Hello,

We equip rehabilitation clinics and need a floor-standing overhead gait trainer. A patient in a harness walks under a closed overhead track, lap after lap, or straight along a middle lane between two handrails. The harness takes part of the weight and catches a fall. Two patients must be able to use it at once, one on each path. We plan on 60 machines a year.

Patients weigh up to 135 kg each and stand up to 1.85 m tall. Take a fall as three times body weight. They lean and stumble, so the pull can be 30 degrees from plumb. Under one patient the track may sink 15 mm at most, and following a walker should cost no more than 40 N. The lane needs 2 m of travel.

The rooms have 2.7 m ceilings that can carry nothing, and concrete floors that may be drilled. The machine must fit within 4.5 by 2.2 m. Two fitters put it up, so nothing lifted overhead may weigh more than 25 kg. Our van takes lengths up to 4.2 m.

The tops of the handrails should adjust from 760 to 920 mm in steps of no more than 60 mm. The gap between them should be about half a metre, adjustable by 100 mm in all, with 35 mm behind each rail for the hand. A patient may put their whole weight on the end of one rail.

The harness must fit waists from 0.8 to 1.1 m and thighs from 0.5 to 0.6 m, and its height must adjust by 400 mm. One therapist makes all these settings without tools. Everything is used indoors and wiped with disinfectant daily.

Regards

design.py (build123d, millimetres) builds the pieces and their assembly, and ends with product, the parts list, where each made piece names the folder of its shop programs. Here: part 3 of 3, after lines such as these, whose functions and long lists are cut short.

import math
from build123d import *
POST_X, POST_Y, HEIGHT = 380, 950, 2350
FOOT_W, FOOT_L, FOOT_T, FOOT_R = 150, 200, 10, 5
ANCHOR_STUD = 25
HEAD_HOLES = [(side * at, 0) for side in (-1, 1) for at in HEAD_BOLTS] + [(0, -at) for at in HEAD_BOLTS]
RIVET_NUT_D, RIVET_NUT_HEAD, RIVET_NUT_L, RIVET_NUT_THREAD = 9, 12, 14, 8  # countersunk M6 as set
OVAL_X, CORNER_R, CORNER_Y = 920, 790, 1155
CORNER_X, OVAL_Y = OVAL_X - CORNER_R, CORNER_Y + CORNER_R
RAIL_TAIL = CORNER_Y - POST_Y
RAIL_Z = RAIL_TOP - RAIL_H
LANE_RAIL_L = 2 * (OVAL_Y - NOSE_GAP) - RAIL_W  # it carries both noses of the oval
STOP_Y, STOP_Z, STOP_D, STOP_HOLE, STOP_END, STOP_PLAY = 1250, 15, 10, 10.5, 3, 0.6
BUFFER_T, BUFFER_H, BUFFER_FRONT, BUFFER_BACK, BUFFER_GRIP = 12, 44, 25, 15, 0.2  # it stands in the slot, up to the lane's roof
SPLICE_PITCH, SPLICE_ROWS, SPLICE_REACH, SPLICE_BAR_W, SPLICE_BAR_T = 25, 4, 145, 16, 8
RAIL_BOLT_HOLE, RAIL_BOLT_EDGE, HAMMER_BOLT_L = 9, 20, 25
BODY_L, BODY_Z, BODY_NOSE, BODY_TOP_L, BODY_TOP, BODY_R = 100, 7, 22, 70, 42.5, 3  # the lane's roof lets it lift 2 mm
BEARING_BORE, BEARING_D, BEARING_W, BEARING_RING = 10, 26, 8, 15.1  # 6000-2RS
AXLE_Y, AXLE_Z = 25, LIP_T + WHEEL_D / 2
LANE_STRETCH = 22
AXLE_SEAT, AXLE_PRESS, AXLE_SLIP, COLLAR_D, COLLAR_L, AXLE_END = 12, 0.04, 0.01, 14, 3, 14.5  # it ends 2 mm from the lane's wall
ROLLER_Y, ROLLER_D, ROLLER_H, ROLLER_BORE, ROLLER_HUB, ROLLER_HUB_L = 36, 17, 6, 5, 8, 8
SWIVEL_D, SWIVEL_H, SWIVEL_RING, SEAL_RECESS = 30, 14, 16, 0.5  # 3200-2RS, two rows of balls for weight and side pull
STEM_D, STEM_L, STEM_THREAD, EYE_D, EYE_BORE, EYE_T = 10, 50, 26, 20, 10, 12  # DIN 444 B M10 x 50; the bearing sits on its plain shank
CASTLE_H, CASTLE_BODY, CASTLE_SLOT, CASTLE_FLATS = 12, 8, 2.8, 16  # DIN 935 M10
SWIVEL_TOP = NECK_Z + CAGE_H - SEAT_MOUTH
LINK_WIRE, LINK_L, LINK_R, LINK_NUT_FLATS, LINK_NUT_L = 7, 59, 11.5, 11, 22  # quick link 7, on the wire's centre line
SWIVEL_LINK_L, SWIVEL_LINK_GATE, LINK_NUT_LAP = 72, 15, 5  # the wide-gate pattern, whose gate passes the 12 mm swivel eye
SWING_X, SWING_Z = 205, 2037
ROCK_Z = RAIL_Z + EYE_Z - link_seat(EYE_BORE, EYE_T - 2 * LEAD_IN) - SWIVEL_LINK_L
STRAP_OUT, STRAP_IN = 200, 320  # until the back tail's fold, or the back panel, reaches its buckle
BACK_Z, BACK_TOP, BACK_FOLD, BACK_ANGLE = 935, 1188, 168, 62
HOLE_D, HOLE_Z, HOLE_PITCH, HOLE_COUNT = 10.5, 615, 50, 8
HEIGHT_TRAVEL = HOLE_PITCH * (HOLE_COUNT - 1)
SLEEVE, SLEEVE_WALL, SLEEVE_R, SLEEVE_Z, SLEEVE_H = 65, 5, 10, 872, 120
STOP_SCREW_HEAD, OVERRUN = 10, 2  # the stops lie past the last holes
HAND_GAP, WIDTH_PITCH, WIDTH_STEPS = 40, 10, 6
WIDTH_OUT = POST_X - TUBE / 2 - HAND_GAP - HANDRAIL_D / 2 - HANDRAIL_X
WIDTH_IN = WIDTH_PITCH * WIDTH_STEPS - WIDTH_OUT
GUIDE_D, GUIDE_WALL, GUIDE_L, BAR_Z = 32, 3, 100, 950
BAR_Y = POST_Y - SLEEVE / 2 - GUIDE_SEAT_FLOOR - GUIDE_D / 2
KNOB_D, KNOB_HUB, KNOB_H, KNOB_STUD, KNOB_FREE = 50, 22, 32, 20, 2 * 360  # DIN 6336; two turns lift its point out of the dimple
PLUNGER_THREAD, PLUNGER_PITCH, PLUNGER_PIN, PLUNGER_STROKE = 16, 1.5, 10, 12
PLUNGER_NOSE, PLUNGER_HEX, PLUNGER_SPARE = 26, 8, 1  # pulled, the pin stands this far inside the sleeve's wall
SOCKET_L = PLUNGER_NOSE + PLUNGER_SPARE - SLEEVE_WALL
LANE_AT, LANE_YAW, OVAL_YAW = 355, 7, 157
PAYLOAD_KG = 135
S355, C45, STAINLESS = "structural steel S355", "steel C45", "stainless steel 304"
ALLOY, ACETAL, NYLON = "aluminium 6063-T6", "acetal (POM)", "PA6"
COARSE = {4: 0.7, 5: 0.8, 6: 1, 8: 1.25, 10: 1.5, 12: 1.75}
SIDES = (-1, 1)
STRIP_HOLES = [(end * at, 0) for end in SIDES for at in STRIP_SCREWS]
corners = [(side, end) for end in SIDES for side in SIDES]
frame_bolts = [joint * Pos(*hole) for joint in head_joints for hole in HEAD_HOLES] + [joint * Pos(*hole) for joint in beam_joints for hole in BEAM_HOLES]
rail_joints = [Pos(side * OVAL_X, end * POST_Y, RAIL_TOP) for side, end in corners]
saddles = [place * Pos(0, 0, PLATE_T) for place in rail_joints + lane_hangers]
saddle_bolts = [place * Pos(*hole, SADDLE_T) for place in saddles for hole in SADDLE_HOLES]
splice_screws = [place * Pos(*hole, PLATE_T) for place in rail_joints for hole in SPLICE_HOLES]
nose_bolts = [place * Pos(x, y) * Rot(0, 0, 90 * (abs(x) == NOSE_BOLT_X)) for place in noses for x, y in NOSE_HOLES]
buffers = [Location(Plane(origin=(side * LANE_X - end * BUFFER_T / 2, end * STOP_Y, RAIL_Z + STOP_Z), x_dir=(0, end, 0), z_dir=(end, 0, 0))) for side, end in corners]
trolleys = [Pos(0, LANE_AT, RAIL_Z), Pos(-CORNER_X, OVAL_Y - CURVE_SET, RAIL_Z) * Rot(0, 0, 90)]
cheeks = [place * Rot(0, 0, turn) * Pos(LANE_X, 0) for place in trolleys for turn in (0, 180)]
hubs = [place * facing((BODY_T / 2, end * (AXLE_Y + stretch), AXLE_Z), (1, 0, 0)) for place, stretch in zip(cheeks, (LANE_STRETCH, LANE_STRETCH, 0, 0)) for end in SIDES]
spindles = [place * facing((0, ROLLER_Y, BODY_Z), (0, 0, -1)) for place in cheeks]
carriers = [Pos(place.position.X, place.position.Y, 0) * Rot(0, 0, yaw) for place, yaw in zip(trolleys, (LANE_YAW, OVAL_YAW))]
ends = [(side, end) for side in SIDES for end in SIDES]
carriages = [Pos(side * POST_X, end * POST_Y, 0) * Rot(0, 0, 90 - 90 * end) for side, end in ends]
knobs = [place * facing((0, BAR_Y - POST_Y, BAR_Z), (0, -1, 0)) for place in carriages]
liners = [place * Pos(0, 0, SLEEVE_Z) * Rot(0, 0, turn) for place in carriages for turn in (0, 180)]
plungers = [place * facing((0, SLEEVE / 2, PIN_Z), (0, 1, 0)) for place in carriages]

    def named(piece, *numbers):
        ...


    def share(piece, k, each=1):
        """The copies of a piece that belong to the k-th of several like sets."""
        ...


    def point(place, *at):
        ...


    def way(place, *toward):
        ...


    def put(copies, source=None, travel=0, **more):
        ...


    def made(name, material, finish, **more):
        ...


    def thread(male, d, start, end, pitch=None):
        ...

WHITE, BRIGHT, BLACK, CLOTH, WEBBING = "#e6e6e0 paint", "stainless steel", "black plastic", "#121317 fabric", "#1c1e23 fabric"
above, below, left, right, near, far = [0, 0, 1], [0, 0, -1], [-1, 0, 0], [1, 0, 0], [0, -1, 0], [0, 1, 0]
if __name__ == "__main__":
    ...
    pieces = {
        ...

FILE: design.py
        **made("Plunger socket", STAINLESS, BRIGHT, threads=thread(False, PLUNGER_THREAD, -SLEEVE_WALL, SOCKET_L, PLUNGER_PITCH)),
        **made("Cross bar", STAINLESS, BRIGHT), **made("Bar stop", ACETAL, BLACK), **made("Stanchion", STAINLESS, BRIGHT), **made("Handrail", STAINLESS, BRIGHT),
        "Floor anchor": {"bought": "wedge anchor M10 x 90", "material": "steel", "finish": "zinc steel", "grams": 15, "threads": thread(True, 10, ANCHOR_STUD, 0)},
        "Anchor nut": {"bought": "flange nut DIN 6923 M10", "material": "steel", "finish": "zinc steel", "grams": 12, "threads": thread(False, 10, 0, 10)},
        "Arm cap": {"bought": "ribbed tube insert 50 x 50", "material": "HDPE", "finish": BLACK, "grams": 16},
        "Frame bolt": {"bought": "ISO4762 M10x70", "finish": "zinc steel"}, "Head bolt": {"bought": "ISO4762 M10x65", "finish": "zinc steel"}, "Washer": {"bought": "ISO7089 M10"}, "Frame nut": {"bought": "DIN1587 M10", "finish": "chrome"},
        "Head washer": {"bought": "heavy washer DIN 7349 M10", "material": "steel", "finish": "zinc steel", "grams": 13},
        "Saddle screw": {"bought": "ISO7380 M6x20"}, "Saddle bolt": {"bought": "ISO4762 M8x30"}, "Splice screw": {"bought": "ISO4762 M8x25"}, "Strip screw": {"bought": "ISO7380 M4x6"}, "Stop clip": {"bought": "DIN6799 7"},
        "Rail washer": {"bought": "hardened washer DIN 6340 M8", "material": "steel", "finish": "blackened steel", "grams": 10},
        "Hammer bolt": {"bought": "hammer-head bolt M8 x 25 for an 8 mm slot", "material": "steel", "finish": "zinc steel", "grams": 14, "threads": thread(True, 8, HAMMER_BOLT_L, 2)},
        "Rivet nut": {"bought": "countersunk blind rivet nut M6", "material": "steel", "finish": "zinc steel", "grams": 4.5, "set": True, "threads": thread(False, 6, RIVET_NUT_THREAD - RIVET_NUT_L, -RIVET_NUT_L)},
        "Wheel circlip": {"bought": "circlip DIN 472 26 x 1.2", "material": "spring steel", "finish": "blackened steel", "grams": 1.8, "flexible": True},
        "Rail nut": {"bought": "serrated flange nut DIN 6923 M8", "material": "steel", "finish": "zinc steel", "grams": 7, "threads": thread(False, 8, 0, 8)},
        "Wheel bearing inner": {"bought": "BEARING 6000"}, "Wheel bearing outer": {"bought": "BEARING 6000"},
        "Axle clip": {"bought": "circlip DIN 471 10 x 1", "material": "spring steel", "finish": "blackened steel", "grams": 0.35, "flexible": True},
        "Roller hub": {"bought": "ball-bearing guide roller 5 x 17 x 6 with acetal tyre", "material": "steel", "finish": "steel", "grams": 2},
        "Guide roller": {"bought": "ball-bearing guide roller 5 x 17 x 6 with acetal tyre", "material": ACETAL, "finish": "white plastic", "grams": 3},
        "Roller screw": {"bought": "ISO4762 M5x16"}, "Cage screw": {"bought": "ISO7380 M6x20"},
        "Swivel bearing outer": {"bought": "double-row angular contact ball bearing 3200-2RS", "material": "steel", "finish": "steel", "grams": 37},
        "Swivel bearing inner": {"bought": "double-row angular contact ball bearing 3200-2RS", "material": "steel", "finish": "steel", "grams": 13},
        "Swivel circlip": {"bought": "circlip DIN 472 30 x 1.2", "material": "spring steel", "finish": "blackened steel", "grams": 2, "flexible": True},
        "Swivel eye": {"bought": "eye bolt DIN 444 B M10 x 50 8.8, with pin hole", "material": "steel", "finish": "zinc steel", "grams": 46, "threads": thread(True, 10, STEM_L, STEM_L - STEM_THREAD)},
        "Eye spacer": {"bought": "spacer ring 10.5 x 16 x 3", "material": "steel", "finish": "zinc steel", "grams": 3},
        "Swivel nut": {"bought": "castle nut DIN 935 M10", "material": "steel", "finish": "zinc steel", "grams": 12, "threads": thread(False, 10, 0, CASTLE_H)},
        "Swivel pin": {"bought": "spring pin ISO 8752 2.5 x 18", "material": "spring steel", "finish": "blackened steel", "grams": 0.5},
        "Quick link": {"bought": "screw-gate quick link 7, EN 362 class Q, 25 kN", "material": "stainless steel 316", "finish": "chrome", "grams": 52},
        "Swivel link": {"bought": f"wide-gate quick link 7 with {SWIVEL_LINK_GATE} mm opening, EN 362 class Q, 25 kN", "material": "stainless steel 316", "finish": "chrome", "grams": 61},
        "Delta ring": {"bought": "forged and hardened harness triangle ring with bar, for 50 mm webbing, proof load 4 kN, breaking 10 kN", "material": "alloy steel 42CrMo4", "finish": "chrome", "grams": 48},
        "D-ring": {"bought": "forged and hardened harness D-ring with bar, for 38 mm webbing, proof load 4 kN, breaking 10 kN", "material": "alloy steel 42CrMo4", "finish": "chrome", "grams": 41},
        "Strap hook": {"bought": "forged and hardened harness snap hook with swivel and locking gate, for 50 mm webbing, proof load 2.5 kN, breaking 7 kN", "material": "alloy steel 42CrMo4", "finish": "chrome", "grams": 56},
        "Buckle": {"bought": "forged ladder-lock buckle for 50 mm webbing, proof load 2.5 kN", "material": "aluminium 7075-T6", "finish": "black paint", "grams": 74},
        "Clasp": {"bought": "side-release buckle with ladder lock for 50 mm webbing, 2 kN", "material": ACETAL, "finish": BLACK, "grams": 45},
        "Liner screw": {"bought": "ISO7380 M4x8", "finish": "zinc steel"}, "Liner washer": {"bought": "ISO7089 M4"},
        "Star knob": {"bought": "star knob DIN 6336 50 with M10 x 20 cone-point stud", "material": "PA6", "finish": BLACK, "grams": 55, "threads": thread(True, 10, 0, -KNOB_STUD)},
        "Plunger body": {"bought": "spring index plunger 10 x 12, M16 x 1.5", "material": "steel", "finish": "blackened steel", "grams": 38, "threads": thread(True, PLUNGER_THREAD, 0, -PLUNGER_NOSE, PLUNGER_PITCH)},
        "Plunger pin": {"bought": "spring index plunger 10 x 12, M16 x 1.5", "material": "steel", "finish": BLACK, "grams": 42},
        "Stop screw": {"bought": "ISO4762 M6x16"}, "Bar screw": {"bought": "ISO10642 M6x16"},
        "Bar plug": {"bought": "ribbed push-in cap 24 for an 8 mm hole", "material": "HDPE", "finish": BLACK, "grams": 2},
        "Handrail cap": {"bought": "glue-in railing end cap for 40 x 5 tube", "material": STAINLESS, "finish": BRIGHT, "grams": 60},
    }

    # ---- Frame
    # Saddle bolts, splice and strip screws, dome nuts, head bolts and every screw in a rivet nut, a trolley, a carriage or a cross bar are set with medium threadlocker, which joins doesn't list
    bodies, joins, joints, limits, slings, order = {"frame": named("Foot plate", 1)}, [], [], [], [], []
    head_count, bolt_count = len(corners) * len(HEAD_HOLES), len(frame_bolts)
    head_numbers, beam_numbers = range(1, head_count + 1), range(head_count + 1, bolt_count + 1)
    for k in range(4):
        joins += [[*share("Post", k), *share("Foot plate", k), "weld"], [*share("Post nut plate", k), *share("Post", k), "weld"]]  # MAG; ground flush at the head
        joins.append([*share("Arm cap", k), *share("Cross arm", k // 2), "press"])
        order += [{"group": f"post {k + 1}", "steps": [put(share("Foot plate", k)), put(share("Post", k), above, 20), put(share("Post nut plate", k), above, 20)]}, put([f"@post {k + 1}"], above, 20)]

    # ---- Carriages go on over the post heads
    for k, (place, (side, end)) in enumerate(zip(carriages, ends)):
        outward, inward = [0, end, 0], [0, -end, 0]
        joins += [[*share(a, k), *share(b, k), "weld"] for a, b in (("Guide seat", "Carriage sleeve"), ("Bar guide", "Guide seat"), ("Knob boss", "Bar guide"), ("Plunger socket", "Carriage sleeve"))]  # TIG
        nuts = share("Rivet nut", len(saddles) + k) + share("Rivet nut", len(saddles) + k + 4)
        joins += [[nut, *share("Post", k // 2 + 2 * (k % 2)), "stake"] for nut in nuts]
        order += [
            put(nuts, outward, 20), put(share("Stop screw", k), outward, 20),
            {"group": f"carriage {k + 1}", "steps": [put(share("Carriage sleeve", k)), put(share("Plunger socket", k), outward, 10), put(share("Guide seat", k), inward, 10),
                                                     put(share("Bar guide", k), inward, 15), put(share("Knob boss", k), inward, 10), put(share("Glide liner", k, 2), above, SLEEVE_H + 10),
                                                     *[put(share(piece, n), way(liners[n], 1, 0, 0), 10) for n in (2 * k, 2 * k + 1) for piece in ("Liner washer", "Liner screw")]]},
            put([f"@carriage {k + 1}"], above, HEIGHT - SLEEVE_Z),
            put(share("Plunger body", k) + share("Plunger pin", k), outward, 50),
            put(share("Stop screw", k + 4), outward, 20),
        ]

    def bolted(numbers, plates, source):
        back = [-v for v in source]
        return [put(named("Crush sleeve", *numbers), source, 60), put(share(plates, 0, 4), source, 20), put(share(plates, 1, 4), back, 20),
                put(named("Washer", *numbers), back, 10), put(named("Frame bolt", *numbers), back, 80),
                put(named("Washer", *[n + bolt_count for n in numbers]), source, 25), put(named("Frame nut", *numbers), source, 25)]

    order += [put(named("Beam", 1), left, 60), put(named("Beam", 2), right, 60), *bolted(beam_numbers, "Beam plate", left)]
    joins += [[*share("Rivet nut", n), *share("Cross arm", int(place.position.Y > 0)), "stake"] for n, place in enumerate(saddles)]
    order += [put(named("Cross arm", 1, 2), above, 20), put(share("Rivet nut", 0, len(saddles)), above, 20), *bolted(head_numbers, "Head plate", near)]
    order += [put(named("Crush sleeve", *range(bolt_count + 1, bolt_count + 5)), above, 60), put(share("Head washer", 0, 4), above, 10), put(share("Head bolt", 0, 4), above, 70)]
    order += [put(named("Arm cap", 1, 3), left, 25), put(named("Arm cap", 2, 4), right, 25)]

    for k, (side, end) in enumerate(corners):  # the floor is drilled through the feet once the frame is plumb
        order += [put(share("Floor anchor", k, 4), above, 80),
                  put(share("Anchor nut", 2 * k, 2), path=[[0, 0, ANCHOR_STUD], [0, end * FOOT_L, 0]]),
                  put(share("Anchor nut", 2 * k + 1, 2), path=[[0, 0, ANCHOR_STUD], [side * OVAL_X, 0, 0]])]

    # ---- Trolleys
    lane_reach = STOP_Y - BUFFER_FRONT - BODY_L / 2 - LANE_STRETCH
    joints += [
        {"name": "lane run", "type": "slide", "on": "frame", "moves": "lane trolley", "at": point(trolleys[0], 0, 0, AXLE_Z), "axis": far, "range": [-lane_reach - LANE_AT, lane_reach - LANE_AT]},
        {"name": "oval run", "type": "turn-slide", "on": "frame", "moves": "oval trolley", "at": [-CORNER_X, CORNER_Y, RAIL_Z + AXLE_Z], "axis": near, "about": above,
         "range": {"slide": [0, 2 * CORNER_Y]}, "after": {"oval run.turn": 90}, "slack": True},
    ]
    limits += [{"joint": "lane run", "at": end * lane_reach - LANE_AT, "between": [*named("Lane trolley body", 1), *share("Buffer", 2 * k + 1)]} for k, end in enumerate(SIDES)]
    for k, (name, carrier) in enumerate(zip(("lane", "oval"), carriers)):
        trolley, (cage,) = f"{name} trolley", share("Swivel cage", k)
        plates = named("Lane trolley body" if name == "lane" else "Trolley body", 1, 2)
        bodies[trolley] = plates + [copy for piece, each in (("Axle", 4), ("Wheel bearing inner", 4), ("Axle clip", 4), ("Roller hub", 2), ("Roller screw", 2),
                                                    ("Swivel cage", 1), ("Cage screw", 4), ("Swivel bearing outer", 1), ("Swivel circlip", 1)) for copy in share(piece, k, each)]
        joins.append([*share("Swivel bearing outer", k), cage, "press"])
        steps = [put([cage]), put(share("Swivel bearing outer", k) + share("Swivel bearing inner", k), above, 20), put(share("Swivel circlip", k), above, 5), put(share("Eye spacer", k), below, 5),
                 put(share("Swivel eye", k), below, 50), put(share("Swivel nut", k), above, 30), put(share("Swivel pin", k), way(carrier, 0, 1, 0), 40)]
        for m in (2 * k, 2 * k + 1):
            guide, outward = f"{name} guide roller {m % 2 + 1}", way(cheeks[m], 1, 0, 0)
            bodies[guide] = share("Guide roller", m)
            joints.append({"name": guide, "type": "hinge", "on": trolley, "moves": guide, "at": point(spindles[m], 0, 0, ROLLER_HUB_L / 2), "axis": above})
            order.append({"group": f"cheek {m + 1}", "steps": [put([plates[m % 2]]), put(share("Axle", m, 2), outward, 15),
                                                               put(share("Roller hub", m) + share("Guide roller", m), below, 60), put(share("Roller screw", m), below, 70)]})
            steps += [put([f"@cheek {m + 1}"], outward, 20), put(share("Cage screw", m, 2), outward, 25)]
            for n in (2 * m, 2 * m + 1):
                roll = f"{name} wheel {n % 4 + 1}"
                bodies[roll] = share("Wheel", n) + share("Wheel bearing outer", n) + share("Wheel circlip", n)
                joins += [[*share("Axle", n), plates[m % 2], "press"], [*share("Wheel bearing outer", n), *share("Wheel", n), "press"]]
                joints.append({"name": roll, "type": "hinge", "on": trolley, "moves": roll, "at": point(hubs[n], 0, 0, COLLAR_L + BEARING_W / 2), "axis": outward})
                order.append({"group": roll, "steps": [put(share("Wheel", n)), put(share("Wheel bearing inner", n) + share("Wheel bearing outer", n), outward, 12), put(share("Wheel circlip", n), outward, 5)]})
                steps += [put([f"@{roll}"], outward, 15), put(share("Axle clip", n), outward, 10)]
        order.append({"group": trolley, "steps": steps})

    # ---- The rails go up one by one, none heavier than 20 kg
    # The lane rail is lifted under its saddles. Each straight slides over the arms' tips with its saddles on, and each end rail slides onto the splice bars, which carry it at once.
    def screwed_down(where):
        """Washers, then screws, at those holes of saddles and splice plates whose x and y pass the test."""
        screws = share("Saddle bolt", 0, len(saddle_bolts)) + share("Splice screw", 0, len(splice_screws))
        chosen = [n for n, place in enumerate(saddle_bolts + splice_screws) if where(place.position.X, place.position.Y)]
        return [put([f"Rail washer-{n + 1}" for n in chosen], above, 10), put([screws[n] for n in chosen], above, 35)]

    joins += [[*share("Buffer", n), *share("Stop pin", n // 2), "press"] for n in range(len(buffers))]
    order += [
        {"group": "lane", "steps": [put(named("Lane rail", 1)), put(["@lane trolley"], far, LANE_RAIL_L / 2), put(share("Buffer", 0, 4), below, 50), put(named("Stop pin", 1, 2), left, 115),
                                    put(named("Stop clip", 1, 2, 3, 4), above, 15), put(share("Hanger bar", 0, 2), near, LANE_RAIL_L / 3), put(share("Hanger bar", 1, 2), far, LANE_RAIL_L / 3),
                                    put(named("Packer plate", 1, 2), above, 10)]},
        put(share("Saddle", 2, 2), above, 60), put(share("Saddle screw", 2, 2), above, 25), put(["@lane"], below, 150), *screwed_down(lambda x, y: abs(x) < POST_X),
    ]
    for k, side in enumerate(SIDES):
        order += [{"group": f"straight {k + 1}", "steps": [put(share("Straight rail", k)), put(share("Splice bar", k, 2), near, SPLICE_REACH + 10), put(share("Splice bar", k + 2, 2), far, SPLICE_REACH + 10),
                                                           put(named("Splice plate", k + 1, k + 3), above, 10), put(named("Saddle", k + 1, k + 3), above, 10),
                                                           *screwed_down(lambda x, y: side * x > POST_X and abs(y) < POST_Y)]},
                  put([f"@straight {k + 1}"], [side, 0, 0], 120)]
    order += [
        {"group": "far end", "steps": [put(named("End rail", 2)), put(["@oval trolley"], near, RAIL_TAIL + BODY_L, turn={"at": [-CORNER_X, CORNER_Y, 0], "axis": above, "angle": 90})]},
        put(["@far end"], far, SPLICE_REACH + 10), put(named("End rail", 1), near, SPLICE_REACH + 10),
        *[put(share(piece, k, each), source, 10) for k, source in enumerate((left, right)) for piece, each in (("Joint strip", len(rail_joints)), ("Strip screw", len(rail_joints) * len(STRIP_HOLES)))],
        *screwed_down(lambda x, y: abs(x) > POST_X and abs(y) > POST_Y), put(share("Saddle screw", 0, 4), above, 25),
        *[put(share("Hammer bolt", n), above, 15, turn={"at": point(place), "axis": above, "angle": 90}) for n, place in enumerate(nose_bolts)],
        put(named("Nose plate", 1, 2), above, 35), put(share("Rail nut", 0, len(nose_bolts)), above, 30),
    ]

    # ---- Parallel bars
    for k, (name, side) in enumerate(zip(("left", "right"), SIDES)):
        carriage, rail, outward, inward = f"{name} carriages", f"{name} handrail", [side, 0, 0], [-side, 0, 0]
        bodies[carriage] = [copy for piece in ("Glide liner", "Liner washer", "Liner screw") for copy in share(piece, k, 4)]
        bodies[carriage] += [copy for piece in ("Carriage sleeve", "Guide seat", "Bar guide", "Knob boss", "Plunger socket", "Plunger body") for copy in share(piece, k, 2)]
        bodies[rail] = share("Handrail", k) + [copy for piece in ("Cross bar", "Bar stop", "Bar screw", "Bar plug", "Stanchion", "Handrail cap") for copy in share(piece, k, 2)]
        pins, clamps = [f"{name} {end} pin" for end in ("near", "far")], [f"{name} {end} knob" for end in ("near", "far")]
        joints += [
            {"name": f"{name} bar height", "type": "slide", "on": "frame", "moves": carriage, "at": [side * POST_X, POST_Y, BAR_Z], "axis": above, "range": [-HEIGHT_TRAVEL - OVERRUN, OVERRUN],
             "after": {pin: PLUNGER_STROKE for pin in pins}, "holds_by": [*share("Plunger pin", 2 * k + 1), *share("Post", k + 2)]},
            {"name": f"{name} bar width", "type": "slide", "on": carriage, "moves": rail, "at": [side * POST_X, BAR_Y, BAR_Z], "axis": outward, "range": [-WIDTH_IN, WIDTH_OUT],
             "after": {**{clamp: KNOB_FREE for clamp in clamps}, "lane swivel": 90}, "holds_by": [*share("Star knob", 2 * k + 1), *share("Cross bar", 2 * k + 1)]},
        ]
        limits += [{"joint": f"{name} bar height", "at": at, "between": [*share("Carriage sleeve", 2 * k + 1), *share("Stop screw", 2 * k + 1 + 4 * n)]} for n, at in enumerate((-HEIGHT_TRAVEL - OVERRUN, OVERRUN))]
        limits += [{"joint": f"{name} bar width", "at": at, "between": [*share(piece, 2 * k + 1), *share("Bar guide", 2 * k + 1)]} for at, piece in ((-WIDTH_IN, "Bar stop"), (WIDTH_OUT, "Stanchion"))]
        for n, end, pin, clamp in zip((2 * k, 2 * k + 1), SIDES, pins, clamps):
            bodies[pin], bodies[clamp] = share("Plunger pin", n), share("Star knob", n)
            joints += [{"name": pin, "type": "slide", "on": carriage, "moves": pin, "at": point(plungers[n]), "axis": [0, end, 0], "range": [0, PLUNGER_STROKE]},
                       {"name": clamp, "type": "screw", "on": carriage, "moves": clamp, "at": point(knobs[n], 0, 0, GUIDE_D / 2), "axis": [0, -end, 0], "pitch": COARSE[10], "range": [0, 13 * 360], "comes_out": True}]
            joins += [[*share("Stanchion", n), *share("Cross bar", n), "weld"], [*share("Stanchion", n), *share("Handrail", k), "weld"],  # TIG, polished
                      [*share("Bar plug", n), *share("Cross bar", n), "press"], [*share("Handrail cap", n), *share("Handrail", k), "glue"]]
        order += [
            {"group": rail, "steps": [put(share("Handrail", k)), put(share("Stanchion", k, 2), below, 15), put(share("Cross bar", k, 2), below, 30),
                                      put(share("Handrail cap", 2 * k), near, 20), put(share("Handrail cap", 2 * k + 1), far, 20), put(share("Bar plug", k, 2), inward, 15)]},
            put([f"@{rail}"], inward, GUIDE_L + WIDTH_IN + 10), put(share("Bar stop", k, 2), outward, 10), put(share("Bar screw", k, 2), outward, 25),
            put(share("Star knob", 2 * k), far, 25), put(share("Star knob", 2 * k + 1), near, 25),
        ]

    # ---- Spreaders and harnesses
    for k, (name, carrier) in enumerate(zip(("lane", "oval"), carriers)):
        swivel, spreader, harness, vest = (f"{name} {part}" for part in ("swivel", "spreader", "straps", "vest"))
        front, back = way(carrier, 0, -1, 0), way(carrier, 0, 1, 0)
        (core,), (cover,), (belt,), (tape,), (panel,), (seat,), (waist,) = (share(piece, k) for piece in ("Spreader core", "Spreader cover", "Vest belt", "Hook tape", "Back panel", "Seat panel", "Waist strap"))
        links, pads, waist_clasp, cuff_clasps = share("Quick link", k, 2), share("Spreader pad", k, 2), share("Clasp", k), share("Clasp", k + 1, 2)
        tabs, rings = share("Ring strap", k, 2) + share("Ring tab", k), share("D-ring", k, 2) + share("D-ring", k + 4)
        buckles = share("Buckle", k, 2) + share("Buckle", k + 2, 2)
        hems = dict(zip((belt, panel, seat, *share("Thigh cuff", k, 2)), share("Belt binding", k) + share("Back binding", k) + share("Seat binding", k) + share("Cuff binding", k, 2)))
        bodies[swivel] = [copy for piece in ("Swivel eye", "Swivel bearing inner", "Eye spacer", "Swivel nut", "Swivel pin", "Swivel link") for copy in share(piece, k)]
        bodies[spreader] = [core, cover, *pads, *share("Cover binding", k), *share("Cover gusset", k)]
        bodies[harness] = [*links, *buckles, *[copy for piece in ("Delta ring", "Yoke strap") for copy in share(piece, k, 2)]]
        bodies[vest] = [belt, tape, panel, seat, waist, *tabs, *rings, *waist_clasp, *cuff_clasps, *hems.values(),
                        *[copy for piece in ("Front strap", "Back strap", "Strap hook", "Thigh cuff", "Cuff strap") for copy in share(piece, k, 2)]]
        slings += [[strap, harness, vest] for strap in share("Front strap", k, 2) + share("Back strap", k, 2)]
        joints += [
            {"name": swivel, "type": "hinge", "on": f"{name} trolley", "moves": swivel, "at": point(carrier, 0, 0, RAIL_Z + SWIVEL_TOP - SWIVEL_H / 2), "axis": above},
            {"name": f"{name} rock", "type": "hinge", "on": swivel, "moves": spreader, "at": point(carrier, 0, 0, ROCK_Z), "axis": back, "range": [-20, 20], "slack": True, "holds_by": "load", **({} if k else {"after": {swivel: 90}})},
            {"name": f"{name} swing", "type": "hinge", "on": spreader, "moves": harness, "at": point(carrier, SWING_X, 0, SWING_Z - LINK_R), "axis": way(carrier, 1, 0, 0), "range": [-30, 30], "slack": True, "holds_by": "load"},
            {"name": f"suspension strap length on the {name}", "type": "slide", "on": harness, "moves": vest, "at": point(carrier, 0, 0, BACK_TOP), "axis": above, "range": [-STRAP_OUT, STRAP_IN], "holds_by": [buckles[0], f"Front strap-{2 * k + 1}"]},
        ]
        joins += [[*share("Swivel pin", k), *share("Swivel eye", k), "press"], [*share("Swivel link", k), *share("Swivel eye", k), "linked"]]
        joins += [[pad, core, "glue"] for pad in pads] + [[*share(piece, k), cover, "sew"] for piece in ("Cover binding", "Cover gusset")]
        joins += [[piece, belt, "sew"] for piece in (tape, panel, waist, *tabs)] + [[*pair, "linked"] for pair in zip(rings, tabs)] + [[hem, pad, "sew"] for pad, hem in hems.items()]
        for n, link, dee, tab in zip((2 * k, 2 * k + 1), links, rings, tabs):
            (delta,), (yoke,), (lower_front,), (lower_back,), (clip,), (leg,) = (share(piece, n) for piece in ("Delta ring", "Yoke strap", "Front strap", "Back strap", "Strap hook", "Cuff strap"))
            joins += [[*pair, "linked"] for pair in ((link, delta), (yoke, delta), (lower_front, clip), (clip, dee))]  # buckles and clasps are captive in the straps' sewn loops
            joins += [[lower_back, piece, "sew"] for piece in (panel, waist, seat, leg)] + [[tab, waist, "sew"], [leg, *share("Thigh cuff", n), "sew"]]  # where webbing crosses, a box stitch
        order += [
            {"group": spreader, "steps": [put([core]), put(pads[:1], front, 10), put(pads[1:], back, 10), put([cover], below, 110), put(share("Cover gusset", k), above, 50), put(share("Cover binding", k), in_place="wound")]},
            put([f"@{spreader}"], below, 30), put(share("Swivel link", k), along=f"Swivel eye-{k + 1}"),
            *[{"group": f"bound {pad}", "steps": [put([pad]), put([hem], in_place="wound")]} for pad, hem in hems.items()],
            *[{"group": f"{name} ring {n + 1}", "steps": [put([dee]), put([tab, *share("Strap hook", k, 2)[n:n + 1]], along=dee)]} for n, (dee, tab) in enumerate(zip(rings, tabs))],
            {"group": harness, "steps": [
                put([f"@bound {belt}"]), put([tape], above, 200), put([f"@bound {panel}"], back, 110), *[put([f"@{name} ring {n + 1}"], front, 20) for n in range(len(rings))], put(waist_clasp, front, 15), put([waist], in_place="threaded"),
                put(buckles, above, 20), put(share("Back strap", k, 2), in_place="threaded"), put([f"@bound {seat}"], back, 110),
                *[put([f"@bound {cuff}"], front, 20) for cuff in share("Thigh cuff", k, 2)], put(cuff_clasps, front, 20), put(share("Cuff strap", k, 2), in_place="threaded"),
                put(share("Front strap", k, 2), in_place="threaded"), put(share("Delta ring", k, 2), above, 20), put(share("Yoke strap", k, 2), in_place="threaded")]},
            put([f"@{harness}"], below, 20), *[put([link], along=delta) for link, delta in zip(links, share("Delta ring", k, 2))],
        ]

    def both(joint, value, names=("left", "right")):
        return {joint.format(name): value for name in names}

    def locks(free):
        return {f"{side} {end} {lock}": free * travel for side in ("left", "right") for end in ("near", "far") for lock, travel in (("pin", PLUNGER_STROKE), ("knob", KNOB_FREE))}

    def stride(sway):
        return {"lane rock": sway / 2, "oval rock": sway, **both("{} swing", 2 * sway, ("lane", "oval"))}

    product = {
        "name": "Floor-standing overhead gait trainer",
        "yearly": 60,
        "pieces": pieces,
        "bodies": bodies,
        "joins": joins,
        "joints": joints,
        "stops": limits,
        "order": order,
        # Every axis is moved by the patient or set by hand: there is no supply, motor, sensor or cable.
        "drives": [],
        "slings": slings,
        "tools": [{"on": f"Spreader core-{k + 1}", "at": point(carrier, 0, 0, SWING_Z), "payload_kg": PAYLOAD_KG} for k, carrier in enumerate(carriers)],
        "carries": [{"on": [copy], "newtons": 10 * PAYLOAD_KG} for copy in named("Spreader core", 1, 2) + named("Handrail", 1)],
        "stands": False,
        "mounted": share("Foot plate", 0, 4) + share("Floor anchor", 0, 16),
        "show": [
            {"move": locks(1), "seconds": 0.3},
            {"move": {**both("{} bar height", -3 * HOLE_PITCH), **both("{} bar width", WIDTH_PITCH), **both("suspension strap length on the {}", STRAP_IN / 2, ("lane", "oval")), "oval swivel": 270 - OVAL_YAW}, "seconds": 1},
            {"move": locks(0), "seconds": 0.3},
            {"move": {"oval run.turn": 90, "lane run": -400, **stride(3)}, "seconds": 1.2},
            {"move": {"oval run.slide": CORNER_Y, "lane run": -850, **stride(-3)}, "seconds": 1, "steady": True},
            {"move": {"oval run.slide": 2 * CORNER_Y, "lane run": -1300, **stride(3)}, "seconds": 1, "steady": True},
            {"move": {"oval run.turn": 180, **stride(0)}, "seconds": 1},
            {"move": {"lane swivel": 180}, "seconds": 0.7},
        ],
        "spec": {"grams": 212000},
    }
